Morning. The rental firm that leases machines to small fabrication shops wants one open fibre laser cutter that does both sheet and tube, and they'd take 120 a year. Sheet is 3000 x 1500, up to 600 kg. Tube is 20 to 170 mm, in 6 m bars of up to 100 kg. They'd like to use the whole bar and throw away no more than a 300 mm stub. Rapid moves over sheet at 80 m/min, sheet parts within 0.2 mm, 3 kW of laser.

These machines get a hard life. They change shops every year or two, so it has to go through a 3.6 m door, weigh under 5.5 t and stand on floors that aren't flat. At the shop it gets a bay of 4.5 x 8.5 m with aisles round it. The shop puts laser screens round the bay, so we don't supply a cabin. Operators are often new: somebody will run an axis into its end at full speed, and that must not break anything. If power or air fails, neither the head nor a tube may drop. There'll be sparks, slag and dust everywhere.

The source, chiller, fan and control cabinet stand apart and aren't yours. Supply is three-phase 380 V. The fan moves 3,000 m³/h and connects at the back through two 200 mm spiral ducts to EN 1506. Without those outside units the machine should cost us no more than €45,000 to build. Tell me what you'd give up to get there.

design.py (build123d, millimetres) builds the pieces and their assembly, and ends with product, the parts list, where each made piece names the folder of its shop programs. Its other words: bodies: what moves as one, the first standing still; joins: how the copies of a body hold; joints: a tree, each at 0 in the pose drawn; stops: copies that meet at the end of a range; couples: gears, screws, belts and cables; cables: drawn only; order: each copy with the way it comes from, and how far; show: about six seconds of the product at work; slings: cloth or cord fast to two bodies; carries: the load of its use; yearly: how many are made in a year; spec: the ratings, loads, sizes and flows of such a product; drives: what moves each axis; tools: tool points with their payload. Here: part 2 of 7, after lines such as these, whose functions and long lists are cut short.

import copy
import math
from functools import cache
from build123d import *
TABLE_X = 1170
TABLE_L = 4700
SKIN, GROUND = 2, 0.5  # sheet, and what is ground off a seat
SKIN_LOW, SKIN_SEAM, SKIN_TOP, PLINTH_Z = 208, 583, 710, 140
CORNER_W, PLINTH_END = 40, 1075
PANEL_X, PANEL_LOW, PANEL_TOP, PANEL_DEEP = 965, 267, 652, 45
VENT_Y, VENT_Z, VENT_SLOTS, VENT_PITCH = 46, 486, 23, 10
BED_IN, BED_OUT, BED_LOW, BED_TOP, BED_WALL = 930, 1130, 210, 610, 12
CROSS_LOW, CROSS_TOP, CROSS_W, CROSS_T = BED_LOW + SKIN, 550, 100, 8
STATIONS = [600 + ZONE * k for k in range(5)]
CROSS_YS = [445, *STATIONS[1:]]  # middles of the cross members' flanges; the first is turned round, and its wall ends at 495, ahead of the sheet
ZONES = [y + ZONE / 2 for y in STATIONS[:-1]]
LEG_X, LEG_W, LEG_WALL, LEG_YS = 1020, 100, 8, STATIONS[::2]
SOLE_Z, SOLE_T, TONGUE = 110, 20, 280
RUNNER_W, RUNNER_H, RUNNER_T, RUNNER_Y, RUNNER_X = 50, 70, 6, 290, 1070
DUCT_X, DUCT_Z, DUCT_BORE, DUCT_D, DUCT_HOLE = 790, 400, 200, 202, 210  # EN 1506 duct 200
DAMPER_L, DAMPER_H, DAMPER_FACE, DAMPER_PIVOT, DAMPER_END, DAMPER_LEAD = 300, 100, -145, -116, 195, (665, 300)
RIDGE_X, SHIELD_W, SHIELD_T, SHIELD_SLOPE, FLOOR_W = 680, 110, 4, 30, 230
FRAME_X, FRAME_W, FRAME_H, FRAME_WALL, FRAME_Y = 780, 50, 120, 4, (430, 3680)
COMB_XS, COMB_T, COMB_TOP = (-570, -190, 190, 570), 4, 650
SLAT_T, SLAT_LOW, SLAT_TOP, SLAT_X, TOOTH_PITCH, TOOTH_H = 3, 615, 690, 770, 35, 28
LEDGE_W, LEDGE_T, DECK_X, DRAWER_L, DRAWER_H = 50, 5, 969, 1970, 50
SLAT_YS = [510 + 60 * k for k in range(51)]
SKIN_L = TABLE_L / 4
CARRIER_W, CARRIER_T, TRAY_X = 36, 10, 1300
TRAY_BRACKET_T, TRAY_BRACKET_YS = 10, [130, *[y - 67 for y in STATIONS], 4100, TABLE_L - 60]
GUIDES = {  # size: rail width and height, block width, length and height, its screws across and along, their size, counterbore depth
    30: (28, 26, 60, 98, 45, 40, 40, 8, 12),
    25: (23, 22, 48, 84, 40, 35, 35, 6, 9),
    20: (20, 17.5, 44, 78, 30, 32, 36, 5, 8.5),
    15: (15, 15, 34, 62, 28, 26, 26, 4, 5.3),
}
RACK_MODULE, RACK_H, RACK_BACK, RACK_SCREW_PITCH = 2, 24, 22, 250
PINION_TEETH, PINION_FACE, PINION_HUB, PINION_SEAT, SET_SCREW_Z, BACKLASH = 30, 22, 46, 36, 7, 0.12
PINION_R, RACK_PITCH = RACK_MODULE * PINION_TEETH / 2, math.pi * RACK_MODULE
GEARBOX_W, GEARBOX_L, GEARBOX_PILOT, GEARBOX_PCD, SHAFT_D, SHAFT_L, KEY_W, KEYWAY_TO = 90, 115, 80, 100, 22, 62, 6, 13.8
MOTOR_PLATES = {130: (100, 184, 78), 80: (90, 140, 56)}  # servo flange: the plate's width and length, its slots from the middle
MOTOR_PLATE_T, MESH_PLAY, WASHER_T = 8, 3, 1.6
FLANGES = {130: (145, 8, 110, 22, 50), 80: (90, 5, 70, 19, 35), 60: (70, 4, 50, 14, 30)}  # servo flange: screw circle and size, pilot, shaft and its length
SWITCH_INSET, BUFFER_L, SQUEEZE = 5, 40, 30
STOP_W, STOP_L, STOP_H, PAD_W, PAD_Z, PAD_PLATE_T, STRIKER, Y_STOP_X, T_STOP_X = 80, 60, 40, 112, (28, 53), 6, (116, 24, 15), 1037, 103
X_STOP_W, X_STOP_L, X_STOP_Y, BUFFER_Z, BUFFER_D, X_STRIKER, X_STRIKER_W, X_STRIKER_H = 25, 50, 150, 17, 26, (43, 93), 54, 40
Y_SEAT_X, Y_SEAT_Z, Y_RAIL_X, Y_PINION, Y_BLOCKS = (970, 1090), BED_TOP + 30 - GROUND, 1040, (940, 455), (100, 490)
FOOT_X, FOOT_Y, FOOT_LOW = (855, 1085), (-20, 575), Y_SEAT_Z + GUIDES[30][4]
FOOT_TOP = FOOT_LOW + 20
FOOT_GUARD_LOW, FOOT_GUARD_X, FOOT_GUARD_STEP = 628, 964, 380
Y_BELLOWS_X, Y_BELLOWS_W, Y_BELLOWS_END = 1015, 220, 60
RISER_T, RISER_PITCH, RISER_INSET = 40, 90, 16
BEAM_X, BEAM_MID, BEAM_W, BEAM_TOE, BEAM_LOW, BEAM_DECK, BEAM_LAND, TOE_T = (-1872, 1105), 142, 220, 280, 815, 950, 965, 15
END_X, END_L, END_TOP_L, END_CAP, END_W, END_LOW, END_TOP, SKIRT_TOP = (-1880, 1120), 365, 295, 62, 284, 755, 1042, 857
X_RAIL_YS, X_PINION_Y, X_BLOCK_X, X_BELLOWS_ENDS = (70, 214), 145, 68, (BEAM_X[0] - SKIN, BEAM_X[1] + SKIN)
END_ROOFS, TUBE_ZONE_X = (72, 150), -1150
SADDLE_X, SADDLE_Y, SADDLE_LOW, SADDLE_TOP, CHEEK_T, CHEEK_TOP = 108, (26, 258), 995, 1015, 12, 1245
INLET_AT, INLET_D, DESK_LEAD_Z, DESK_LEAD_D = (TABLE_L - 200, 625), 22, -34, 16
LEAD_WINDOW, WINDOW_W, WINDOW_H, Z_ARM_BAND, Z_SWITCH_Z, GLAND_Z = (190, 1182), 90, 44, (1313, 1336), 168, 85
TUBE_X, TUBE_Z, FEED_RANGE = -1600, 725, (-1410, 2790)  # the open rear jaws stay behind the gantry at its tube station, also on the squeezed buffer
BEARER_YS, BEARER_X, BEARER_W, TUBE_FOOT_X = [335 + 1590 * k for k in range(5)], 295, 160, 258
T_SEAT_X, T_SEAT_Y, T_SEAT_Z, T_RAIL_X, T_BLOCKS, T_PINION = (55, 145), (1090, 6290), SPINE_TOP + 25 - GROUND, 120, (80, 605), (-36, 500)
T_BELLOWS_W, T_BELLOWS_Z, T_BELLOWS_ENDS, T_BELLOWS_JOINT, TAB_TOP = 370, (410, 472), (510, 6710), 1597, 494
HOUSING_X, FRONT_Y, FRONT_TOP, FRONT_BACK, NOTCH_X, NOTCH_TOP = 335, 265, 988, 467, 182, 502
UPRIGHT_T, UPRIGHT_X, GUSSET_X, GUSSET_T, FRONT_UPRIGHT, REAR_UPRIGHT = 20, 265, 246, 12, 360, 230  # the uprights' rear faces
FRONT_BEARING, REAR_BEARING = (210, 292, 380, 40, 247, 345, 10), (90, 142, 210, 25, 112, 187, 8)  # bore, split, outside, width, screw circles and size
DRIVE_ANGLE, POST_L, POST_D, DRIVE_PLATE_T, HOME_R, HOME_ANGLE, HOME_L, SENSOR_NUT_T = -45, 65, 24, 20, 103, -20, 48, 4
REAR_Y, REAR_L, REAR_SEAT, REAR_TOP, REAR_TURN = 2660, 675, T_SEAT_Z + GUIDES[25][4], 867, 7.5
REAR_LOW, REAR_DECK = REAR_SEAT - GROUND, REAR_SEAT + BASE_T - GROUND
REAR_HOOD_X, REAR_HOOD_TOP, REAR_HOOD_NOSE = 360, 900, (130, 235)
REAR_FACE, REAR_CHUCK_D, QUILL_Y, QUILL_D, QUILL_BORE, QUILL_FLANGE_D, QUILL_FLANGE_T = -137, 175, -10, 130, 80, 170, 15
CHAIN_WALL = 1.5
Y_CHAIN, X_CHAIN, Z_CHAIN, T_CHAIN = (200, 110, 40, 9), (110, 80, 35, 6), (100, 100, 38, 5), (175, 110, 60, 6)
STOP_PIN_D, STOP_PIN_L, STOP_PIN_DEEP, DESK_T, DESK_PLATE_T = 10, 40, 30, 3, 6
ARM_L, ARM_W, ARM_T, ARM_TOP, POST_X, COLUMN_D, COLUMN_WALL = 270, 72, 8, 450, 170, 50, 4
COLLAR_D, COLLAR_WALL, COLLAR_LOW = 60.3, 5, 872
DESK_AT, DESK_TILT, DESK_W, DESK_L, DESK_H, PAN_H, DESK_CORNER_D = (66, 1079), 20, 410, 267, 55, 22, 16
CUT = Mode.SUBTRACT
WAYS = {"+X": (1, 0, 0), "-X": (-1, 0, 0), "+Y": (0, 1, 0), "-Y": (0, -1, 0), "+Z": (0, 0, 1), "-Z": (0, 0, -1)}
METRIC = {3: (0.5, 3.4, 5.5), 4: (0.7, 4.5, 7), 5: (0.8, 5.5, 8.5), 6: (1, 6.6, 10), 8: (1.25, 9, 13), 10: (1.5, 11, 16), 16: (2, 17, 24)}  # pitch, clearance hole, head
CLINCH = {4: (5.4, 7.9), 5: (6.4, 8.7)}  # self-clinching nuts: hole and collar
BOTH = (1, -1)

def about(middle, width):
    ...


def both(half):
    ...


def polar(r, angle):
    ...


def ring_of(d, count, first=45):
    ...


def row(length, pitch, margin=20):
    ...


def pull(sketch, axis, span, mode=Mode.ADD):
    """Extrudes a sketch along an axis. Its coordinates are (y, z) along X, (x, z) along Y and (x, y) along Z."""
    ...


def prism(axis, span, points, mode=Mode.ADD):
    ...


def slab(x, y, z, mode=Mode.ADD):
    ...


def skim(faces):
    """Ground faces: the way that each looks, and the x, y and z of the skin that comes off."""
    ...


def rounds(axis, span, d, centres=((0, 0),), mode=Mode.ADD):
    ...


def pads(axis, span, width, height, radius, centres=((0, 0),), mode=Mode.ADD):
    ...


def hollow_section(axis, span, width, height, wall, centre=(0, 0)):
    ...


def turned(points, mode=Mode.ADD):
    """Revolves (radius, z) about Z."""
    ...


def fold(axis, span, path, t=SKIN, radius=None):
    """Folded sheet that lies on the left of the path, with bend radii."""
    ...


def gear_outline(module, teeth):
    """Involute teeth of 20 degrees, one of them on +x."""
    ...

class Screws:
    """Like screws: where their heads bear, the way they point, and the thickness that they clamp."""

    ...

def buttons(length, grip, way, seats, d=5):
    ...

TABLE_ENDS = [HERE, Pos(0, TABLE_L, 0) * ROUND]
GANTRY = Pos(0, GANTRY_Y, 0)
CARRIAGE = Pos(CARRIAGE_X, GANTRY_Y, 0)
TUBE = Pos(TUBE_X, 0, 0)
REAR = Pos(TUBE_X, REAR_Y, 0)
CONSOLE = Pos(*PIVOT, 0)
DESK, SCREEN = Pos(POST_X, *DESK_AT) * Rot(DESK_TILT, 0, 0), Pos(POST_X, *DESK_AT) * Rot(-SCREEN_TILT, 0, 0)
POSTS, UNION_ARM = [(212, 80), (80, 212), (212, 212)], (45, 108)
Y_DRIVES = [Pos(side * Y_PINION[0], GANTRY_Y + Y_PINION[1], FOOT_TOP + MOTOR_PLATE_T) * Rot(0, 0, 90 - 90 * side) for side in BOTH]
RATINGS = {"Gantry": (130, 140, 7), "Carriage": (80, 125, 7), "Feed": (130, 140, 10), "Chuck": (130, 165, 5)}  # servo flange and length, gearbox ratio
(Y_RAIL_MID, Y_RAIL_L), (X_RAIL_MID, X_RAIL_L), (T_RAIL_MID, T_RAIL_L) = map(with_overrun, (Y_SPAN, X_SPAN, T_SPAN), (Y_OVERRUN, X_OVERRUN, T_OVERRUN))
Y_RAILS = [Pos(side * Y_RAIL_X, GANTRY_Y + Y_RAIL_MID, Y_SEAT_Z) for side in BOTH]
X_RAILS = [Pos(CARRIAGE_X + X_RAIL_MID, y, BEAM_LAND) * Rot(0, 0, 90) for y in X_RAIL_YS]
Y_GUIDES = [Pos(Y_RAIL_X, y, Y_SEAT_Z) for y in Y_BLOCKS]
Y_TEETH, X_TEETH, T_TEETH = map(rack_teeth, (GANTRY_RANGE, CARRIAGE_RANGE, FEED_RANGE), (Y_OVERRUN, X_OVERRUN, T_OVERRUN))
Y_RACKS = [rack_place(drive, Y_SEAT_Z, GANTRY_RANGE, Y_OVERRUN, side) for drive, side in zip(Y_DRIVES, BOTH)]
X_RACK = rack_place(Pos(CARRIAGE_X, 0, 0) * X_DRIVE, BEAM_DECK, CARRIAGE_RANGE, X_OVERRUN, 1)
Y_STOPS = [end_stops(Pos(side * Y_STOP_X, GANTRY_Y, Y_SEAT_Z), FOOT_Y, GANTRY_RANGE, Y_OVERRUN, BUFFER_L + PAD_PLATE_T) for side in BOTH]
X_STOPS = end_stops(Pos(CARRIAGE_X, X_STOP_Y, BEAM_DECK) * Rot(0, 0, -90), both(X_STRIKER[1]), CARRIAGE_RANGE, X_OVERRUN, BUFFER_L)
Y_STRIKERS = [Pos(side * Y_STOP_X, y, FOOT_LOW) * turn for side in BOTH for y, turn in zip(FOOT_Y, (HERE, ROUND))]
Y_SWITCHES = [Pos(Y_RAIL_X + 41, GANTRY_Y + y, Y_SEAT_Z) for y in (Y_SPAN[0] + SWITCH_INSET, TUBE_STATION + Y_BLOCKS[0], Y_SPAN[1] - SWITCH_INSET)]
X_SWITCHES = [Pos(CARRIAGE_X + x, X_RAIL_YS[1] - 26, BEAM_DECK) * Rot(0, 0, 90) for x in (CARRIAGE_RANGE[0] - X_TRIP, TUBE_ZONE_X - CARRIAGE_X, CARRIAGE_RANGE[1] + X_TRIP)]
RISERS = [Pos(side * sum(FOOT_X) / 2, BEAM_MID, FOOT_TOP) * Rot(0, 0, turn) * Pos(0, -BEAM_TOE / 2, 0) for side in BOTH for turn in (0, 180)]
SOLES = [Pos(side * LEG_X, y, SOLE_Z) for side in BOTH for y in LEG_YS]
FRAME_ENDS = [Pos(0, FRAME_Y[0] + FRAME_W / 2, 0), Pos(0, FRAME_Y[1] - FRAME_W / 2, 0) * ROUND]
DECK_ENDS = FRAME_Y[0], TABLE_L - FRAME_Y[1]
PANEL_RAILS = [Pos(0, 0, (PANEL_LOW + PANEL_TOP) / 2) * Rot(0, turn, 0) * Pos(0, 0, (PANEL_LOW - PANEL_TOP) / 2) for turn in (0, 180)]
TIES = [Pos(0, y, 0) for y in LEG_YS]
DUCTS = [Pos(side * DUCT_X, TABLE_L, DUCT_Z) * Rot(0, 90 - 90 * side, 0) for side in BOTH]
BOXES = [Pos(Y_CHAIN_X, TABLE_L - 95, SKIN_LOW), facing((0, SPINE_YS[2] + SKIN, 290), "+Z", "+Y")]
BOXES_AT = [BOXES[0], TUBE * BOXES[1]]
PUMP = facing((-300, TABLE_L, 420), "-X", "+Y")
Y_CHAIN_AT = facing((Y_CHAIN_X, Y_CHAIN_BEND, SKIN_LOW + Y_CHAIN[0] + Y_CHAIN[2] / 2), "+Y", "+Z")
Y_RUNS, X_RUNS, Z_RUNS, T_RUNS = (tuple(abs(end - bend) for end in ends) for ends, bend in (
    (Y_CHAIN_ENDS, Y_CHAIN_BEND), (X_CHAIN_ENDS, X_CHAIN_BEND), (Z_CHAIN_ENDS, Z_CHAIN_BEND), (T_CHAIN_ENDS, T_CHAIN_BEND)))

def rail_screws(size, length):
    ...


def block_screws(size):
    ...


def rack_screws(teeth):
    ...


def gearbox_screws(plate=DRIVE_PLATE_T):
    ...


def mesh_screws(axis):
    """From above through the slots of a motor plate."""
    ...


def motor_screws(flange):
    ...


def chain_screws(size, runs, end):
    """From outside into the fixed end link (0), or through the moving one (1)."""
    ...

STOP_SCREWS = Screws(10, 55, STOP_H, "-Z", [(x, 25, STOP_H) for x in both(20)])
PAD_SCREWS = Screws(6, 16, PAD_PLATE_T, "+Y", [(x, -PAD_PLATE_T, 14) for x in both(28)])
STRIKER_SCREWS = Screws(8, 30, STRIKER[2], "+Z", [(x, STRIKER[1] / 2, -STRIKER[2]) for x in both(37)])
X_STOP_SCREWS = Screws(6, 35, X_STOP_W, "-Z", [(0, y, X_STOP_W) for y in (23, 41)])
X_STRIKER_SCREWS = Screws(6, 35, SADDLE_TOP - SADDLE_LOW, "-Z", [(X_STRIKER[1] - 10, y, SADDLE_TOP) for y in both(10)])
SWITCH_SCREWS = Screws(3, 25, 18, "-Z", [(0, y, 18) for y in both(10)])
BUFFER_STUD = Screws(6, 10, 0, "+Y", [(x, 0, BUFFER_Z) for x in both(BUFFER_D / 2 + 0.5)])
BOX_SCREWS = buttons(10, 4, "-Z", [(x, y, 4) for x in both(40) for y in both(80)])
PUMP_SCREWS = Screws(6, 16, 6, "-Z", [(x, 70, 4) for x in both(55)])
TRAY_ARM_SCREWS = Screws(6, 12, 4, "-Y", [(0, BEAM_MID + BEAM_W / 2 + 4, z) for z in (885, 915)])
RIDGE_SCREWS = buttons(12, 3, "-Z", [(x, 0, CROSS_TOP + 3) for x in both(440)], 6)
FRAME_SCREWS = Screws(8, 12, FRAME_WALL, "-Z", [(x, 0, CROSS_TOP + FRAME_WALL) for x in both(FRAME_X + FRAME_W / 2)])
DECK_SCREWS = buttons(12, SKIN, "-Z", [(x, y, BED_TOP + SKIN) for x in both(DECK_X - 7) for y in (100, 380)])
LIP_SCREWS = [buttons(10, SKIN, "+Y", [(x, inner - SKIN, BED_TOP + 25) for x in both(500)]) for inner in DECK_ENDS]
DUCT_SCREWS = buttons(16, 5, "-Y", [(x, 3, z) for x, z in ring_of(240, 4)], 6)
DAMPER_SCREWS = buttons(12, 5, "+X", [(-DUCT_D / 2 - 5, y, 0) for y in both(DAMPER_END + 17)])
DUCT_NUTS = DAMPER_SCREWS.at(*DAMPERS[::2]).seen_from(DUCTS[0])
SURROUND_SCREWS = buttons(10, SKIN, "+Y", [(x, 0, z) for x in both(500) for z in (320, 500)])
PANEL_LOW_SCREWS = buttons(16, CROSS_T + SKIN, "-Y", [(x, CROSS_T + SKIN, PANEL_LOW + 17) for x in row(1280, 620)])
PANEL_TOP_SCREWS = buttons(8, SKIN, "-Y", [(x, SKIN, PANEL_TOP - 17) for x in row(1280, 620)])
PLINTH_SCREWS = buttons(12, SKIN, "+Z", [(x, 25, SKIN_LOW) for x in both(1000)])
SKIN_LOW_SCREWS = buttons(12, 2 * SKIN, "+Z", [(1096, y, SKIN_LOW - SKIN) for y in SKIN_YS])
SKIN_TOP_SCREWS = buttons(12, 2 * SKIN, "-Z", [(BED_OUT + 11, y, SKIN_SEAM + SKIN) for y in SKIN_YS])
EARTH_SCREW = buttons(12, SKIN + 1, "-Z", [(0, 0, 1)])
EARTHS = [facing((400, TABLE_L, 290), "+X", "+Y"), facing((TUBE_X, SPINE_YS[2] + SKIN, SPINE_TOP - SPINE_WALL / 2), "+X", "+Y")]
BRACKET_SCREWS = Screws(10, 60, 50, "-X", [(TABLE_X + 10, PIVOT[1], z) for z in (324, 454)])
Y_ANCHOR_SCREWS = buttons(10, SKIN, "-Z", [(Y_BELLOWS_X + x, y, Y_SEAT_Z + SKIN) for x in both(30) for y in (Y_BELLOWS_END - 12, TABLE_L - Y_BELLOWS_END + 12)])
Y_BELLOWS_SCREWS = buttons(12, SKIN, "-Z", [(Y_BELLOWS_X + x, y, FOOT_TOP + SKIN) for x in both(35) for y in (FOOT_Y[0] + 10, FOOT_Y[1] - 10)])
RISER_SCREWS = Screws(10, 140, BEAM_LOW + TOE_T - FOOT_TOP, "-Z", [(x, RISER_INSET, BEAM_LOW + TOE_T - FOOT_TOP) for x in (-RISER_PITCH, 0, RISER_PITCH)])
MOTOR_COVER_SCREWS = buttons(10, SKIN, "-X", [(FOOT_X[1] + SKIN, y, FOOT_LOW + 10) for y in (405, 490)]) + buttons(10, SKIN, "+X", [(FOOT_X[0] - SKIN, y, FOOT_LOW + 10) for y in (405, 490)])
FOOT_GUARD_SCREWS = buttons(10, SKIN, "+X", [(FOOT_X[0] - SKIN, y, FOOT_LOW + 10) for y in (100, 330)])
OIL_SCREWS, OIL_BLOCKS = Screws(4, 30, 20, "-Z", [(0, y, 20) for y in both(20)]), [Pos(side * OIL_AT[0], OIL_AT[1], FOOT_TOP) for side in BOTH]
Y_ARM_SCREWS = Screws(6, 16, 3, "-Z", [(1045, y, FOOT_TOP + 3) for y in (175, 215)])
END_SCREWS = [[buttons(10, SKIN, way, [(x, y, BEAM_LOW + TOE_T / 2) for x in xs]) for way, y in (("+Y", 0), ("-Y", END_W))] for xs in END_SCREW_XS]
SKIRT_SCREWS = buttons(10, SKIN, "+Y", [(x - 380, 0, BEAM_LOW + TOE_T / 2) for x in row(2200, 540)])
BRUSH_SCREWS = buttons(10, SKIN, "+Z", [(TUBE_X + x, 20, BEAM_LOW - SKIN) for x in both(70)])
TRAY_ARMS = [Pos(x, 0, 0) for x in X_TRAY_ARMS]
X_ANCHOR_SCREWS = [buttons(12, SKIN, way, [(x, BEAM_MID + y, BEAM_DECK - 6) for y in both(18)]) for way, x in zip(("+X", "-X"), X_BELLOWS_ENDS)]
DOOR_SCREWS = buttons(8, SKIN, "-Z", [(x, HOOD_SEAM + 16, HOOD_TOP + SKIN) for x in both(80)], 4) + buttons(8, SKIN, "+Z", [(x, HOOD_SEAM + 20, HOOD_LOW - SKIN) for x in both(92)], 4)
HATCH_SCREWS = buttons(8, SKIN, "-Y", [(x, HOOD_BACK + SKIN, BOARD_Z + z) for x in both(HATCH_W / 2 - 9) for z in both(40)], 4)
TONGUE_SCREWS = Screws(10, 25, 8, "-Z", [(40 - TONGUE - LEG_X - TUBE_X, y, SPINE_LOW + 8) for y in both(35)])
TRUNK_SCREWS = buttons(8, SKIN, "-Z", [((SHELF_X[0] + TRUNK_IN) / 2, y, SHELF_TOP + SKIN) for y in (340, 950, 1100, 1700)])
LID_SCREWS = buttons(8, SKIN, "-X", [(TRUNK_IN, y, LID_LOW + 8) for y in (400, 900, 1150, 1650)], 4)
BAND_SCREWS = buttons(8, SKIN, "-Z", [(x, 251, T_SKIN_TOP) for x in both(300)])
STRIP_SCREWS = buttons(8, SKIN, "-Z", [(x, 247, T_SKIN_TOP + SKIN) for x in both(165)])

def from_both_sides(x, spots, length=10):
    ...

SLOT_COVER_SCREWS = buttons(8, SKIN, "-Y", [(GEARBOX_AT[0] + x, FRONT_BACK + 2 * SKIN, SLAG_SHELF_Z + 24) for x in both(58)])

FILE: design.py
UNION_SCREW = Screws(6, 16, 4, "-Z", [(*UNION_ARM, POST_L + DRIVE_PLATE_T + 4)])
QUILL_START, QUILL_END = QUILL_Y - REAR_UPRIGHT, -UPRIGHT_T - REAR_BEARING[3]
QUILL_SCREWS = Screws(8, 30, QUILL_FLANGE_T, "-Z", [(x, y, QUILL_START + QUILL_FLANGE_T) for x, y in ring_of(148, 6, 0)])
REAR_SHELL_SCREWS = from_both_sides(HOUSING_X, [(y, REAR_LOW + 12.5) for y in (40, 200)])
REAR_HOOD_SCREWS = from_both_sides(REAR_HOOD_X, [(y, REAR_LOW + 12.5) for y in (300, 620)])
T_ARM_SCREWS = buttons(8, 3, "+X", [(-HOUSING_X - 3, y, z) for y, z in ((30, 512), (78, 512), (78, 576))])
T_BELLOWS_SCREWS = [buttons(8, SKIN, way, [(x, y, TAB_TOP - 10) for x in both(125)]) for way, y in (("+Y", -SKIN), ("-Y", REAR_L + SKIN))]

COLLAR_SCREWS = Screws(8, 8, 0, "-Y", [(POST_X, COLUMN_D / 2 + 8, COLLAR_LOW + z) for z in (18, 55)], "ISO4026")
PC_SCREWS = buttons(8, SKIN, "-X", [(DESK_W / 2, 32, z) for z in (50, 185)], 4) + buttons(8, SKIN, "+X", [(-DESK_W / 2, 32, z) for z in (50, 185)], 4)
KEYPAD_SCREWS = buttons(8, 3, "-Z", [(x, y, DESK_T + 3 - DESK_H) for x in both(150) for y in (-45, -185)], 4)
KEY_SHELF_SCREWS = buttons(10, DESK_T, "+Y", [(x, -DESK_L, -20) for x in both(150)])


def behind(screws, t=SKIN):
    """Size and place of the clinch nuts behind a sheet."""
    return [(screws.d, spot * Pos(0, 0, -screws.grip - t) * Rot(180, 0, 0)) for spot in screws]


CLINCHED = {
    "Panel rail-1": behind(PANEL_LOW_SCREWS), "Panel rail-2": behind(PANEL_TOP_SCREWS),
    "Rear gantry tray-1": behind(BOX_SCREWS.at(BOXES_AT[0])), "Tail cap-1": behind(BOX_SCREWS.at(BOXES_AT[1])),
    "Apron-1": behind(BAND_SCREWS.at(TUBE)), "Front band-1": behind(STRIP_SCREWS.at(TUBE)), "Front chain shelf-1": behind(TRUNK_SCREWS.at(TUBE)),
    "Front trunking-1": behind(LID_SCREWS.at(TUBE))[:2], "Rear trunking-1": behind(LID_SCREWS.at(TUBE))[2:],
    "Rear shell-1": behind(T_ARM_SCREWS.at(REAR)) + behind(T_BELLOWS_SCREWS[0].at(REAR)), "Hood back-1": behind(T_BELLOWS_SCREWS[1].at(REAR)),
    "Left hood wall-1": behind(DOOR_SCREWS.at(CARRIAGE))[2:3] + behind(HATCH_SCREWS.at(CARRIAGE)), "Right hood wall-1": [nut for k, nut in enumerate(behind(DOOR_SCREWS.at(CARRIAGE))) if k != 2],
    "Chuck guard-1": behind(SLOT_COVER_SCREWS.at(TUBE)), "Desk-1": behind(KEYPAD_SCREWS.at(CONSOLE * DESK), DESK_T), "Keyboard shelf-1": behind(KEY_SHELF_SCREWS.at(CONSOLE * DESK), 3),
}
CLINCH_NUTS = {d: [(sheet, at) for sheet, nuts in CLINCHED.items() for size, at in nuts if size == d] for d in CLINCH}


# ---------------------------------------------------------------- sheet bed: a weldment
# Both beds are welded, stress relieved at 600 C and straightened; then all seats of a bed are finished in one holding, and drilled.
# Beds and beam are too long for the mill, so their seats are ground on the slideway grinder
def sides(screws, side):
    """A set of the right side as it lies on either side of the table."""
    return screws.at(TABLE_ENDS[side < 0])


@cache
def make_side_member(side):
    with BuildPart() as member:
        hollow_section("Y", (6, TABLE_L - 6), BED_OUT - BED_IN, BED_TOP - BED_LOW, BED_WALL, (side * (BED_IN + BED_OUT) / 2, (BED_LOW + BED_TOP) / 2))
        sides(SKIN_LOW_SCREWS, side).tap(BED_WALL)
        for screws in (PLINTH_SCREWS, DECK_SCREWS):
            screws.at(*TABLE_ENDS).tap(BED_WALL)
        if side > 0:
            BRACKET_SCREWS.tap(BED_WALL)
    return member.part


def duct_holes(t):
    """With room for the duct's seam, and a way for the dampers' lead."""
    rounds("Y", (0, t), DUCT_HOLE, [(x, DUCT_Z + 1) for x in both(DUCT_X)], CUT)
    rounds("Y", (0, t), INLET_D, [(x, DAMPER_LEAD[1]) for x in both(DAMPER_LEAD[0])], CUT)


def cross_web():
    fold("X", both(BED_IN), [(CROSS_W, CROSS_TOP), (0, CROSS_TOP), (0, CROSS_LOW)], CROSS_T)
    duct_holes(CROSS_T)


@cache
def make_cross_member():
    """The wall between two extraction zones."""
    with BuildPart() as member:
        cross_web()
        for screws in (RIDGE_SCREWS, FRAME_SCREWS):
            screws.at(Pos(0, CROSS_W / 2, 0)).tap(CROSS_T)
    return member.part


@cache
def make_end_member():
    with BuildPart() as member:
        cross_web()
        behind_skin = Pos(0, -SKIN, 0)
        for screws in (SURROUND_SCREWS, DUCT_SCREWS.at(*DUCTS).seen_from(TABLE_ENDS[1]), PUMP_SCREWS.at(PUMP).seen_from(TABLE_ENDS[1]), EARTH_SCREW.at(EARTHS[0]).seen_from(TABLE_ENDS[1])):
            screws.at(behind_skin).tap(CROSS_T)
        PANEL_LOW_SCREWS.at(behind_skin).clear()
    return member.part


@cache
def make_zone_floor():
    """Closes the table under a cross member, from drawer to drawer."""
    with BuildPart() as floor:
        slab(both(BED_IN), both(FLOOR_W / 2), (BED_LOW, CROSS_LOW))
    return floor.part


@cache
def make_tray_bracket():
    heel, step, under, low = BED_IN + 30, 1078, SKIN_LOW - SKIN, BED_LOW - 60
    with BuildPart() as bracket:
        prism("Y", both(TRAY_BRACKET_T / 2), [(heel, BED_LOW), (step, BED_LOW), (step, under), (TRAY_X, under), (TRAY_X, under - 20, 5), (step, low), (heel, low, 5)])
    return bracket.part


@cache
def make_leg():
    with BuildPart() as leg:
        hollow_section("Z", (SOLE_T, BED_LOW - SOLE_Z), LEG_W, LEG_W, LEG_WALL)
    return leg.part


@cache
def make_sole_plate():
    with BuildPart() as plate:
        slab((-TONGUE, 70), both(BEARER_W / 2), (0, SOLE_T))
        rounds("Z", (0, SOLE_T), 20, mode=CUT)  # M20 for the levelling foot
        TONGUE_SCREWS.at(TUBE * TIES[0]).seen_from(SOLES[3]).tap(SOLE_T)
    return plate.part


def seat_faces(x, y, top, side):
    """The top of a seat bar, and on the right one the edge that the master rail is clocked to."""
    x = sorted(side * edge for edge in x)
    return [("+Z", x, y, (top, top + GROUND))] + [("+X", (x[1] - GROUND, x[1]), y, (top - 12, top))] * (side > 0)


Y_SEAT_Y = (20, TABLE_L - 20)
Y_SEAT_FACES = {side: seat_faces(Y_SEAT_X, Y_SEAT_Y, Y_SEAT_Z, side) for side in BOTH}
T_SEAT_FACES = {side: seat_faces(T_SEAT_X, T_SEAT_Y, T_SEAT_Z, side) for side in BOTH}


@cache
def make_gantry_seat(side):
    k = side < 0
    with BuildPart() as seat:
        slab([side * x for x in Y_SEAT_X], Y_SEAT_Y, (BED_TOP, Y_SEAT_Z + GROUND))
        skim(Y_SEAT_FACES[side])
        rail_screws(30, Y_RAIL_L).at(Y_RAILS[k]).tap()
        rack_screws(Y_TEETH).at(Y_RACKS[k]).tap()
        STOP_SCREWS.at(*Y_STOPS[k]).tap()
        sides(Y_ANCHOR_SCREWS, side).tap()
        if side > 0:
            SWITCH_SCREWS.at(*Y_SWITCHES).tap()
    return seat.part


@cache
def make_skin_carrier():
    with BuildPart() as carrier:
        slab((BED_OUT, BED_OUT + CARRIER_W), (20, TABLE_L - 20), (SKIN_SEAM - SKIN - CARRIER_T, SKIN_SEAM - SKIN))
        SKIN_TOP_SCREWS.tap(CARRIER_T)
    return carrier.part


@cache
def make_drawer_runner():
    with BuildPart() as runner:
        slab(both(RUNNER_X), both(RUNNER_H / 2), (0, RUNNER_W))
        slab(both(RUNNER_X), both(RUNNER_H / 2 - RUNNER_T), (RUNNER_T, RUNNER_W), CUT)
    return runner.part


@cache
def make_scrap_drawer():
    """One lies under each zone, and is drawn out to the right."""
    half, end = RUNNER_Y - 10, DRAWER_L / 2 - 1
    with BuildPart() as drawer:
        fold("X", both(end - 5), [(-half, DRAWER_H), (-half, 0), (half, 0), (half, DRAWER_H)])
        fold("Y", both(half - 5), [(-end, DRAWER_H), (-end, 0), (end, 0), (end, DRAWER_H)])
        pads("X", both(end), 140, 24, 10, [(0, 28)], CUT)  # hand holes
    return drawer.part


@cache
def make_hopper_ridge():
    """Sheds slag and slugs from a cross member into the drawers on either side."""
    with BuildPart() as ridge:
        fold("X", both(RIDGE_X), [(-135, DUCT_Z), (-55, CROSS_TOP), (55, CROSS_TOP), (135, DUCT_Z)], 3)
        RIDGE_SCREWS.clear()
    return ridge.part


@cache
def make_front_ridge():
    """Sheds slag from under the sheet's front edge into the first drawer."""
    with BuildPart() as ridge:
        fold("X", both(RIDGE_X), [(-45, CROSS_TOP), (55, CROSS_TOP), (STATIONS[0] + 135 - CROSS_YS[0], 250)], 3)
        RIDGE_SCREWS.clear()
    return ridge.part


@cache
def make_fume_duct():
    """One inlet to each zone, with two rivet nuts for its damper."""
    nose = CROSS_YS[0] - TABLE_L + 10
    with BuildPart() as duct:
        rounds("Y", (nose, 60), DUCT_D)
        rounds("Y", (0, 3), 270)
        rounds("Y", (nose + 1, 60), DUCT_BORE, mode=CUT)
        pads("X", (-DUCT_D / 2, -60), DAMPER_L, DAMPER_H, 30, [(y - TABLE_L, 0) for y in ZONES], CUT)
        rounds("X", (0.5 - DUCT_D / 2, 9 - DUCT_D / 2), 9, [(spot.position.Y, 0) for spot in DUCT_NUTS])
        DUCT_NUTS.socket()
        DUCT_SCREWS.clear()
    return duct.part


@cache
def make_damper():
    """A saddle on the duct, with its actuator at one end."""
    with BuildPart() as case:
        pads("X", (DAMPER_FACE, -80), DAMPER_L + 6, DAMPER_H + 6, 33)
        slab((-DUCT_D / 2 - 5, -80), both(DAMPER_END + 30), both(15))
        slab((DAMPER_FACE, -DUCT_D / 2 - 3), (DAMPER_L / 2, DAMPER_END), both(20))
        pads("X", (DAMPER_FACE, -80), DAMPER_L, DAMPER_H, 30, mode=CUT)
        rounds("Y", both(DAMPER_L), DUCT_D, mode=CUT)
        rounds("Y", (-DAMPER_L / 2 - 3, DAMPER_END - 15), 8.1, [(DAMPER_PIVOT, 0)], CUT)
        DAMPER_SCREWS.bore(0, (METRIC[5][1], 8))
    return case.part


@cache
def make_damper_blade():
    with BuildPart() as blade:
        pads("X", about(DAMPER_PIVOT, 2), DAMPER_L - 1, DAMPER_H - 1, 30)
        rounds("Y", (-DAMPER_L / 2 - 3, DAMPER_END - 16), 8, [(DAMPER_PIVOT, 0)])
    return blade.part


@cache
def make_levelling_foot():
    with BuildPart() as foot:
        turned([(0, 0), (80, 0, 4), (80, 50, 6), (22, 54), (22, 62), (10, 62), (10, 149), (9, 150), (0, 150)])
    return foot.part


# ---------------------------------------------------------------- slat table
@cache
def make_frame_rail():
    with BuildPart() as rail:
        hollow_section("Y", FRAME_Y, FRAME_W, FRAME_H, FRAME_WALL, (0, CROSS_TOP + FRAME_H / 2))
        rounds("Z", (CROSS_TOP, CROSS_TOP + FRAME_WALL), METRIC[8][1], [(0, y) for y in CROSS_YS[::2]], CUT)
        rounds("Z", (CROSS_TOP + FRAME_WALL, CROSS_TOP + FRAME_H), 15, [(0, y) for y in CROSS_YS[::2]], CUT)  # screw and key pass the upper wall
    return rail.part


@cache
def make_frame_end():
    with BuildPart() as end:
        hollow_section("X", both(FRAME_X), FRAME_W, 100, FRAME_WALL, (0, CROSS_TOP + FRAME_H / 2))
        LIP_SCREWS[0].seen_from(FRAME_ENDS[0]).tap(FRAME_WALL)
    return end.part


@cache
def make_slat_ledge():
    half = (FRAME_Y[1] - FRAME_Y[0]) / 2 - FRAME_W
    with BuildPart() as ledge:
        slab((0, LEDGE_W), both(half), (0, LEDGE_W))
        slab((LEDGE_T, LEDGE_W), both(half), (LEDGE_T, LEDGE_W), CUT)
    return ledge.part


@cache
def make_duct_shield():
    """Slopes inward from the ledge, and keeps beam and slag off duct and dampers."""
    with BuildPart() as shield:
        slab((-SHIELD_W, 0), both((FRAME_Y[1] - FRAME_Y[0]) / 2 - FRAME_W), (0, SHIELD_T))
    return shield.part


@cache
def make_deck(rear):
    """Closes the table between its end and the slat frame."""
    with BuildPart() as deck:
        fold("X", both(DECK_X), [(10, BED_TOP), (DECK_ENDS[rear], BED_TOP), (DECK_ENDS[rear], BED_TOP + 40)])
        pads("Y", (DECK_ENDS[rear] - 6, DECK_ENDS[rear]), 2 * (DECK_X - FRAME_X - FRAME_W), 80, 0, [(x, BED_TOP) for x in both(DECK_X)], CUT)
        DECK_SCREWS.clear()
        LIP_SCREWS[rear].clear()
    return deck.part


@cache
def make_comb():
    with BuildPart() as comb:
        slab(both(COMB_T / 2), (FRAME_Y[0] + FRAME_W, FRAME_Y[1] - FRAME_W), (CROSS_TOP + 3, COMB_TOP))
        pads("X", both(COMB_T / 2), SLAT_T + 0.6, COMB_TOP - SLAT_LOW, 0, [(y, (SLAT_LOW + COMB_TOP) / 2) for y in SLAT_YS], CUT)
    return comb.part


@cache
def make_slat():
    high, edge = SLAT_TOP - SLAT_LOW, []
    for x in row(2 * SLAT_X, TOOTH_PITCH, TOOTH_PITCH / 2):
        edge += [(x - TOOTH_PITCH / 2, high - TOOTH_H), (x - 1.5, high), (x + 1.5, high)]
    with BuildPart() as slat:
        prism("Y", both(SLAT_T / 2), [(-SLAT_X, 0), *edge, (SLAT_X, high - TOOTH_H), (SLAT_X, 0)])
    return slat.part


# ---------------------------------------------------------------- table skins
def skin_panel(path, k):
    """A quarter of the right side: 0 lies at the front corner, 1 in the middle and 3 at the rear corner."""
    fold("Y", (k * SKIN_L + (5 if k == 0 else 1), (k + 1) * SKIN_L - (5 if k == 3 else 1)), path)
    low, top = path[1][1] + 5, path[2][1] - 5
    if k == 0:
        fold("Z", (low, top), [(TABLE_X - CORNER_W, 0), (TABLE_X, 0), (TABLE_X, CORNER_W)])
    if k == 3:
        fold("Z", (low, top), [(TABLE_X, TABLE_L - CORNER_W), (TABLE_X, TABLE_L), (TABLE_X - CORNER_W, TABLE_L)])
    SKIN_TOP_SCREWS.clear()


@cache
def make_lower_skin(k):
    with BuildPart() as skin:
        skin_panel([(1082, SKIN_LOW), (TABLE_X, SKIN_LOW), (TABLE_X, SKIN_SEAM), (BED_OUT + 2, SKIN_SEAM)], k)
        SKIN_LOW_SCREWS.clear()
        if k == 0:
            BRACKET_SCREWS.clear()
        if k == 3:
            pads("X", (TABLE_X - SKIN, TABLE_X), 6, 50, 2.5, [(TABLE_L - VENT_Y - VENT_PITCH * n, VENT_Z) for n in range(VENT_SLOTS)], CUT)
    return skin.part


@cache
def make_upper_skin(k, inlet=False):
    with BuildPart() as skin:
        skin_panel([(BED_OUT + 2, SKIN_SEAM), (TABLE_X, SKIN_SEAM), (TABLE_X, SKIN_TOP), (TABLE_X - 20, SKIN_TOP)], k)
        if inlet:
            rounds("X", (TABLE_X - SKIN, TABLE_X), INLET_D, [INLET_AT], CUT)  # for the limit switch leads
    return skin.part


@cache
def make_surround(rear):
    with BuildPart() as surround:
        fold("X", both(TABLE_X - CORNER_W - 1), [(Y_BELLOWS_END - 2, SKIN_TOP), (0, SKIN_TOP), (0, SKIN_LOW)])
        SURROUND_SCREWS.clear()
        if rear:
            duct_holes(SKIN)
            for screws in (DUCT_SCREWS.at(*DUCTS), PUMP_SCREWS.at(PUMP), EARTH_SCREW.at(EARTHS[0])):
                screws.seen_from(TABLE_ENDS[1]).clear()
        else:
            PANEL_LOW_SCREWS.clear()
            PANEL_TOP_SCREWS.clear()
    return surround.part


@cache
def make_front_panel():
    with BuildPart() as panel:
        fold("Z", (PANEL_LOW, PANEL_TOP), [(-PANEL_X, 0), (-PANEL_X, -PANEL_DEEP), (PANEL_X, -PANEL_DEEP), (PANEL_X, 0)])
    return panel.part


@cache
def make_panel_rail():
    """Welded into the panel's upper and lower edge."""
    with BuildPart() as rail:
        fold("X", both(PANEL_X - 2 * SKIN), [(SKIN - PANEL_DEEP, 0), (0, 0), (0, 28)])
        PANEL_LOW_SCREWS.seen_from(PANEL_RAILS[0]).clinch()
    return rail.part


@cache
def make_end_plinth(rear):
    with BuildPart() as plinth:
        fold("X", (-TABLE_X, PLINTH_END), [(40, BED_LOW), (SKIN, BED_LOW), (SKIN, PLINTH_Z)])
        slab((-TABLE_X, -PLINTH_END), (0, 40), (BED_LOW - 5, BED_LOW), CUT)
        PLINTH_SCREWS.clear()
        if rear:
            mirror(about=Plane.YZ, mode=Mode.REPLACE)
    return plinth.part


@cache
def make_side_plinth():
    with BuildPart() as plinth:
        fold("Y", (5, TABLE_L / 2 - 5), [(TABLE_X, PLINTH_Z + 5), (TABLE_X, SKIN_LOW), (1082, SKIN_LOW)])
        SKIN_LOW_SCREWS.clear()
    return plinth.part


@cache
def make_gantry_tray(rear):
    """Carries the gantry's chain along the right side; its two lengths meet on a bracket"""
    seam = TRAY_BRACKET_YS[3]
    with BuildPart() as tray:
        fold("Y", (seam, TABLE_L) if rear else (100, seam - 1), [(1082, SKIN_LOW - SKIN), (TRAY_X + 5, SKIN_LOW - SKIN), (TRAY_X + 5, SKIN_LOW + 45)])
        SKIN_LOW_SCREWS.clear()
        if rear:
            chain_screws(Y_CHAIN, Y_RUNS, 0).at(Y_CHAIN_AT).clear()
            BOX_SCREWS.at(BOXES[0]).clinch()
    return tray.part


# ---------------------------------------------------------------- guides, racks and drive units
@cache
def make_rail(size, length):
    width, height = GUIDES[size][:2]
    with BuildPart() as rail:
        prism("Y", both(length / 2), rail_profile(width, height))
        rail_screws(size, length).counterbore(GUIDES[size][8])
    return rail.part


def rail_profile(width, height, play=0):
    half = [(width / 2 + play, 0), (width / 2 + play, 0.3 * height), (0.42 * width + play, 0.4 * height), (0.42 * width + play, 0.6 * height), (width / 2 + play, 0.7 * height), (width / 2 + play, height + play)]
    return half + [(-x, z) for x, z in half[::-1]]


@cache
def make_guide_block(size):
    rail_w, rail_h, width, length, height = GUIDES[size][:5]
    with BuildPart() as block:
        slab(both(width / 2), both(length / 2 - 9), (size / 5, height))
        slab(both(width / 2 - 1), both(length / 2), (size / 5, height - 1))  # end caps with their wipers
        prism("Y", both(length / 2), rail_profile(rail_w, rail_h, 0.05), CUT)
        block_screws(size).socket(1)
    return block.part


@cache
def make_rack(teeth):
    """The pitch line lies on Y, with a gap at the origin and the teeth toward -x."""
    slope, edge = math.tan(math.radians(20)), []
    tip, root = -RACK_MODULE, 1.25 * RACK_MODULE
    for k in range(-teeth, teeth):
        at, half = (k + 0.5) * RACK_PITCH, RACK_PITCH / 4
        edge += [(root, at - half - root * slope), (tip, at - half - tip * slope), (tip, at + half + tip * slope), (root, at + half + root * slope)]
    with BuildPart() as rack:
        prism("Z", (0, RACK_H), [(RACK_BACK, edge[0][1]), *edge, (RACK_BACK, edge[-1][1])])
        rack_screws(teeth).counterbore(RACK_H - 16)
    return rack.part


def keyed_shaft(d, z, mode=Mode.ADD, play=0):
    rounds("Z", z, d + play, mode=mode)
    slab((0, d / 2 + 2.5 + play), both(KEY_W / 2 + play / 2), z, mode)


@cache
def make_pinion(module, teeth, length):
    with BuildPart() as pinion:
        pull(gear_outline(module, teeth), "Z", (0, PINION_FACE))
        turned([(0, PINION_FACE), (PINION_HUB / 2, PINION_FACE), (PINION_HUB / 2, length - 1), (PINION_HUB / 2 - 1, length), (0, length)])
        turned([(0, 0), (SHAFT_D / 2, 0), (SHAFT_D / 2, length - 0.5), (SHAFT_D / 2 + 0.5, length), (0, length)], CUT)
        slab((0, KEYWAY_TO), both(KEY_W / 2), (0, length), CUT)
        rounds("X", (SHAFT_D / 2, PINION_HUB / 2), 5, [(0, length - SET_SCREW_Z)], CUT)  # M5 set screw, on the key
    return pinion.part


@cache
def make_motor_plate(axis):
    """Slides toward the rack to set the mesh, and lifts out with gearbox, motor and pinion."""
    width, length, _ = MOTOR_PLATES[RATINGS[axis][0]]
    span, slot = (-MOTOR_PLATE_T, 0), METRIC[8][1]
    with BuildPart() as plate:
        pads("Z", span, width, length, 6)
        rounds("Z", span, GEARBOX_PILOT + 2 * MOTOR_PLATE_T + 2)
        rounds("Z", span, GEARBOX_PILOT + 0.3, mode=CUT)
        with BuildSketch():
            with Locations(*[(spot.position.X, spot.position.Y) for spot in mesh_screws(axis)]):
                SlotCenterToCenter(2 * MESH_PLAY, slot)
        extrude(amount=-MOTOR_PLATE_T, mode=CUT)
        gearbox_screws(MOTOR_PLATE_T).clear()
    return plate.part


def drive_window(axis, drive, span):
    """Under a motor plate: room for the pinion and the gearbox's screw heads."""
    pads("Z", span, GEARBOX_W, GEARBOX_W, 12, [(drive.position.X, drive.position.Y)], CUT)
    mesh_screws(axis).at(drive).tap(span[1] - span[0])


@cache
def make_gearbox(flange):
    pilot, shaft = FLANGES[flange][2:4]
    with BuildPart() as case:
        rounds("Z", (-8, 0), GEARBOX_PILOT)
        pads("Z", (0, 16), GEARBOX_W, GEARBOX_W, 10)
        rounds("Z", (16, GEARBOX_L - 28), GEARBOX_W - 2)
        pads("Z", (GEARBOX_L - 28, GEARBOX_L), max(flange, GEARBOX_W), max(flange, GEARBOX_W), flange / 8)
        turned([(0, -8), (15.05, -8), (15.05, 20), (30.05, 20), (30.05, 50), (20.05, 50), (20.05, GEARBOX_L - 5), (pilot / 2 + 0.02, GEARBOX_L - 5), (pilot / 2 + 0.02, GEARBOX_L), (0, GEARBOX_L)], CUT)
        gearbox_screws().socket()
        motor_screws(flange).at(Pos(0, 0, GEARBOX_L)).socket()
    return case.part


@cache
def make_gearbox_output():
    with BuildPart() as shaft:
        turned([(0, -SHAFT_L), (SHAFT_D / 2 - 1, -SHAFT_L), (SHAFT_D / 2, 1 - SHAFT_L), (SHAFT_D / 2, PINION_SEAT - SHAFT_L), (15, PINION_SEAT - SHAFT_L), (15, 20.1), (30, 20.1), (30, 49.9), (8.5, 49.9), (8.5, 30), (0, 30)])
        slab((0, SHAFT_D / 2 + 2.5), both(KEY_W / 2), (2 - SHAFT_L, PINION_SEAT - SHAFT_L))  # DIN 6885 key
    return shaft.part


@cache
def make_gearbox_input(flange):
    shaft, reach = FLANGES[flange][3:]
    with BuildPart() as hub:
        turned([(0, 30.5), (8, 30.5), (8, 50.4), (20, 50.4), (20, GEARBOX_L - 8), (0, GEARBOX_L - 8)])
        keyed_shaft(shaft, (GEARBOX_L - reach - 1, GEARBOX_L), CUT)
    return hub.part


@cache
def make_motor(flange, length):
    pcd, d, pilot, shaft = FLANGES[flange][:4]
    waist = pcd - METRIC[d][2] - 4
    with BuildPart() as motor:
        rounds("Z", (-3, 0), pilot)
        pads("Z", (0, 10), flange, flange, flange / 8)
        with BuildSketch(Plane.XY.offset(10)):
            RegularPolygon(min(waist, flange) / 2, 8, major_radius=False, rotation=22.5)
        extrude(amount=length - 35)
        rounds("Z", (length - 25, length), 0.7 * flange)  # encoder cap
        slab(both(12), (0, flange / 2 + 12), (length - 52, length - 28))  # keyed plug for power and encoder
        turned([(0, -3), (shaft / 2 + 0.05, -3), (shaft / 2 + 0.05, 15), (0.25 * flange + 0.5, 15), (0.25 * flange + 0.5, length - 40), (shaft / 2 + 0.05, length - 40), (shaft / 2 + 0.05, length - 15), (0, length - 15)], CUT)
        motor_screws(flange).clear()
    return motor.part


@cache
def make_rotor(flange, length):
    shaft, reach = FLANGES[flange][3:]
    with BuildPart() as rotor:
        turned([(0, -reach), (shaft / 2, -reach), (shaft / 2, 15.1), (0.25 * flange, 15.1), (0.25 * flange, length - 40.1), (shaft / 2, length - 40.1), (shaft / 2, length - 16), (0, length - 16)])
        keyed_shaft(shaft, (-reach, -10))
    return rotor.part


@cache
def make_bed_stop():
    with BuildPart() as block:
        slab(both(STOP_W / 2), (0, STOP_L), (0, STOP_H))
        STOP_SCREWS.clear()
        PAD_SCREWS.tap()
    return block.part


@cache
def make_bed_buffer():
    """Its pad stands higher than the rail, where striker and plate meet it."""
    with BuildPart() as buffer:
        slab(both(STOP_W / 2), (-PAD_PLATE_T, 0), (2, PAD_Z[1]))
        slab(both(PAD_W / 2), (-PAD_PLATE_T, 0), PAD_Z)
        pads("Y", (-PAD_PLATE_T - BUFFER_L, -PAD_PLATE_T), PAD_W, PAD_Z[1] - PAD_Z[0], 3, [(0, sum(PAD_Z) / 2)])
        PAD_SCREWS.clear()
    return buffer.part


@cache
def make_striker():
    width, length, height = STRIKER
    with BuildPart() as striker:
        slab(both(width / 2), (0, length), (-height, 0))
        STRIKER_SCREWS.clear()
    return striker.part


@cache
def make_beam_stop():
    with BuildPart() as block:
        slab(both(X_STRIKER_W / 2), (0, X_STOP_L), (0, X_STOP_W))
        X_STOP_SCREWS.clear()
        BUFFER_STUD.tap()
    return block.part

@cache
def make_saddle_striker():
    """Its end meets the buffer; its flank passes the beam's switches at 2, and trips them."""
    with BuildPart() as striker:
        slab(X_STRIKER, both(X_STRIKER_W / 2), (SADDLE_LOW - X_STRIKER_H, SADDLE_LOW))
        X_STRIKER_SCREWS.tap()
    return striker.part


@cache
def make_buffer():
    with BuildPart() as buffer:
        turned([(0, -10), (3, -10), (3, 0), (BUFFER_D / 2, 0), (BUFFER_D / 2, BUFFER_L, 1), (0, BUFFER_L)])
    return buffer.part


@cache
def make_limit_switch():
    with BuildPart() as switch:
        pads("Z", (0, 18), 18, 36, 2)
        SWITCH_SCREWS.clear()
    return switch.part


@cache
def make_chain(size, runs, divided=False):
    """Links between two side bands, with a bar inside and outside on each."""
    radius, width, height, bend = size
    pitch = 2 * radius * math.sin(math.pi / 2 / bend)
    straight = lambda run: [(run - height / 2) * k / round(run / pitch) for k in range(round(run / pitch), 0, -1)]
    pivots = [(x, -radius) for x in straight(runs[0])] + [polar(radius, 270 - 180 * k / bend) for k in range(bend + 1)] + [(x, radius) for x in straight(runs[1])[::-1]]
    links = [(Pos((a[0] + b[0]) / 2, (a[1] + b[1]) / 2) * Rot(0, 0, math.degrees(math.atan2(b[1] - a[1], b[0] - a[0]))), math.dist(a, b)) for a, b in zip(pivots, pivots[1:])]
    with BuildSketch() as band:
        for at, long in links:
            with Locations(at):
                Rectangle(long - 0.3 * height, height)
        with Locations(*pivots):
            RegularPolygon(0.46 * height, 8, rotation=22.5)
        with Locations(*[(run - height / 2, z) for run, z in zip(runs, both(radius))]):
            Rectangle(height, height)
        with Locations(*pivots):
            RegularPolygon(0.12 * height, 6, mode=CUT)
    with BuildSketch() as bars:
        with Locations(*[at * Pos(0, z) for at, _ in links[1:-1] for z in both(height / 2 - CHAIN_WALL)]):
            Rectangle(0.25 * pitch, CHAIN_WALL)
    with BuildPart() as chain:
        pads("Y", both(width / 2), 40, 6, 0, [(run - 20, z) for run, z in zip(runs, both(radius + height / 2 - 3))])
        chain_screws(size, runs, 0).tap(6)
        chain_screws(size, runs, 1).clear()
        pull(bars.sketch, "Y", both(width / 2 - 1))
        extrude([Plane.XZ.offset(y + CHAIN_WALL / 2) * band.face() for y in [*both((width - CHAIN_WALL) / 2)] + [0] * divided], amount=CHAIN_WALL, dir=WAYS["+Y"])
    return chain.part


@cache
def make_connector_box():
    """Heavy-duty sockets for leads and hoses, and two split glands that the fibre runs through"""
    with BuildPart() as box:
        pads("Z", (0, 4), 110, 180, 6)
        pads("Z", (4, 110), 110, 130, 8)
        pads("Z", (110, 135), 36, 94, 5, [(x, 0) for x in both(27)])
        pads("Z", (122, 135), 28, 86, 3, [(x, 0) for x in both(27)], CUT)
        rounds("Y", both(77), 26, [(0, GLAND_Z)])
        rounds("Y", both(77), 8.4, [(0, GLAND_Z)], CUT)
        pads("Z", (7, 107), 104, 124, 5, mode=CUT)
        BOX_SCREWS.clear()
    return box.part


@cache
def make_oil_pump():
    with BuildPart() as pump:
        pads("Z", (0, 4), 140, 190, 6)
        pads("Z", (4, 95), 120, 110, 10, [(0, -25)])
        pads("Z", (4, 70), 80, 55, 6, [(0, 55)])
        PUMP_SCREWS.clear()
    return pump.part


# ---------------------------------------------------------------- gantry
@cache
def make_foot_plate():
    with BuildPart() as plate:
        pads("Z", (FOOT_LOW, FOOT_TOP), FOOT_X[1] - FOOT_X[0], FOOT_Y[1] - FOOT_Y[0], 2, [(sum(FOOT_X) / 2, sum(FOOT_Y) / 2)])
        drive_window("Gantry", GANTRY.inverse() * Y_DRIVES[0], (FOOT_LOW, FOOT_TOP))
        block_screws(30).at(*Y_GUIDES).clear()
        for screws in (RISER_SCREWS.at(*RISERS[:2]), STRIKER_SCREWS.at(*Y_STRIKERS[:2]), Y_BELLOWS_SCREWS, Y_ARM_SCREWS, OIL_SCREWS.at(OIL_BLOCKS[0])):
            screws.tap(FOOT_TOP - FOOT_LOW)
        MOTOR_COVER_SCREWS.tap()
        FOOT_GUARD_SCREWS.tap()
    return plate.part


@cache
def make_foot_guard(left):
    """Keeps fingers and sparks from the pinion: beside, under and behind it."""
    wall, (front, rear) = FOOT_X[0] - SKIN, FOOT_Y
    with BuildPart() as guard:
        fold("Y", (front, rear - 5), [(wall, FOOT_TOP), (wall, FOOT_GUARD_LOW), (FOOT_GUARD_X, FOOT_GUARD_LOW)])
        slab((wall, FOOT_X[0]), (FOOT_GUARD_STEP, rear), (FOOT_LOW - 1, FOOT_TOP), CUT)
        fold("Z", (FOOT_GUARD_LOW + 5, FOOT_LOW - 1), [(FOOT_GUARD_X, rear), (wall, rear), (wall, FOOT_GUARD_STEP)])
        FOOT_GUARD_SCREWS.clear()
        if left:
            mirror(about=Plane.YZ, mode=Mode.REPLACE)
    return guard.part


@cache
def make_oil_distributor():
    with BuildPart() as block:
        pads("Z", (0, 20), 20, 52, 2)
        OIL_SCREWS.clear()
    return block.part


@cache
def make_riser():
    with BuildPart() as riser:
        slab(both((FOOT_X[1] - FOOT_X[0]) / 2), (0, RISER_T), (0, BEAM_LOW + GROUND - FOOT_TOP))
        RISER_SCREWS.clear()
    return riser.part


RACK_PAD = about(X_PINION_Y - PINION_R - 10, 30)
BEAM_FACES = [*[("+Z", BEAM_X, about(y, 30), (BEAM_LAND, BEAM_LAND + GROUND)) for y in X_RAIL_YS], ("+Z", BEAM_X, RACK_PAD, (BEAM_DECK, BEAM_DECK + GROUND)),
              ("-Y", BEAM_X, (X_RAIL_YS[0] - 15, X_RAIL_YS[0] - 15 + GROUND), (BEAM_LAND - 10, BEAM_LAND)),  # the master rail is clocked to this edge
              *[("-Z", sorted(side * x for x in FOOT_X), about(BEAM_MID + y, RISER_T), (BEAM_LOW, BEAM_LOW + GROUND)) for side in BOTH for y in both((BEAM_TOE - RISER_T) / 2)]]


@cache
def beam_extrusion():
    """Three chambers, two rail lands, a pad for the rack and two toes."""
    front, back = about(BEAM_MID, BEAM_W)
    toes, toe_top = about(BEAM_MID, BEAM_TOE), BEAM_LOW + TOE_T
    with BuildPart() as extrusion:
        prism("X", BEAM_X, [(toes[0], BEAM_LOW), (toes[1], BEAM_LOW), (toes[1], toe_top), (back, toe_top, 3), (back, BEAM_DECK, 3), (front, BEAM_DECK, 3), (front, toe_top, 3), (toes[0], toe_top)])
        for _, x, y, z in BEAM_FACES[:3]:
            slab(x, y, (BEAM_DECK, z[1]))
        for width, ys in ((46, both(77)), (92, [0])):
            pads("X", BEAM_X, width, BEAM_DECK - BEAM_LOW - 22, 6, [(BEAM_MID + y, (BEAM_LOW + BEAM_DECK) / 2 - 1) for y in ys], CUT)
    return extrusion.part


@cache
def make_beam():
    extrusion = beam_extrusion()
    with BuildPart() as beam:
        add(extrusion)
        skim(BEAM_FACES)
        RISER_SCREWS.at(*RISERS).clear()
        for screws in (rail_screws(20, X_RAIL_L).at(*X_RAILS), SWITCH_SCREWS.at(*X_SWITCHES), *X_ANCHOR_SCREWS, SKIRT_SCREWS, *END_SCREWS[0], *END_SCREWS[1]):
            screws.tap()
        rack_screws(X_TEETH).at(X_RACK).tap(12)
        X_STOP_SCREWS.at(*X_STOPS).tap(12)
        TRAY_ARM_SCREWS.at(*TRAY_ARMS).tap(10)
        BRUSH_SCREWS.tap(TOE_T)
    return beam.part


@cache
def make_end_cap():
    with BuildPart() as cap:
        fold("Z", (END_LOW, END_TOP - 5), [(END_CAP, END_W / 2), (0, END_W / 2), (0, -END_W / 2), (END_CAP, -END_W / 2)])
        fold("Y", both(END_W / 2 - 5), [(END_CAP, END_TOP), (0, END_TOP), (0, END_TOP - 50)])
    return cap.part


@cache
def make_end_wall(right, rear):
    """The slot between the walls lets the saddle in, so that the head reaches the tube axis"""
    way, outer = (-1, END_X[1]) if right else (1, END_X[0])
    along = lambda *lengths: [outer + way * length for length in lengths]
    seam, roof, top, inner = along(END_CAP, END_ROOFS[right], END_TOP_L, END_L)
    with BuildPart() as wall:
        fold("X", (seam, inner), [(END_W / 2, END_TOP), (0, END_TOP), (0, END_LOW)])
        slab((roof, inner), (20, END_W), (END_TOP - SKIN, END_TOP), CUT)
        prism("Y", (0, END_W), [(top, END_TOP), (top, END_TOP - 5), (inner, SKIRT_TOP), (inner, END_TOP)], CUT)
        if not right:  # way for the tube
            slab((2 * TUBE_X - inner, inner), (0, SKIN), (END_LOW, BEAM_LOW - SKIN), CUT)
        END_SCREWS[right][0].clear()
        if rear:
            mirror(about=Plane.XZ.offset(-END_W / 2), mode=Mode.REPLACE)
    return wall.part


@cache
def make_spark_brush():
    """Closes the tube's way through the end housing"""
    half = END_X[0] + END_L - TUBE_X - 0.5
    with BuildPart() as brush:
        slab(about(TUBE_X, 2 * half), (0, 30), (BEAM_LOW - SKIN, BEAM_LOW))
        slab(about(TUBE_X, 2 * half), (0, 3), (END_LOW, BEAM_LOW))
        slab(about(TUBE_X, 2 * half), (0, SKIN), (BEAM_LOW - SKIN, BEAM_LOW), CUT)
        BRUSH_SCREWS.clear()
    return brush.part


@cache
def make_beam_skirt():
    with BuildPart() as skirt:
        fold("X", (END_X[0] + END_L + 2, END_X[1] - END_L - 2), [(BEAM_MID - BEAM_W / 2 - 0.5, SKIRT_TOP), (0, SKIRT_TOP), (0, END_LOW)])
        SKIRT_SCREWS.clear()
    return skirt.part


@cache
def make_motor_cover():
    (left, right), front, back, top = (FOOT_X[0] - SKIN, FOOT_X[1] + SKIN), 382, FOOT_Y[1] - 22, 975
    with BuildPart() as cover:
        fold("Z", (FOOT_LOW + 1, top - 5), [(right, front), (right, back), (left, back), (left, front)])
        fold("X", (left + 5, right - 5), [(back, top - 50), (back, top), (front, top)])
        slab((left, right), (back - 28, back), (FOOT_LOW, SKIN_TOP + 2), CUT)
        MOTOR_COVER_SCREWS.clear()
    return cover.part
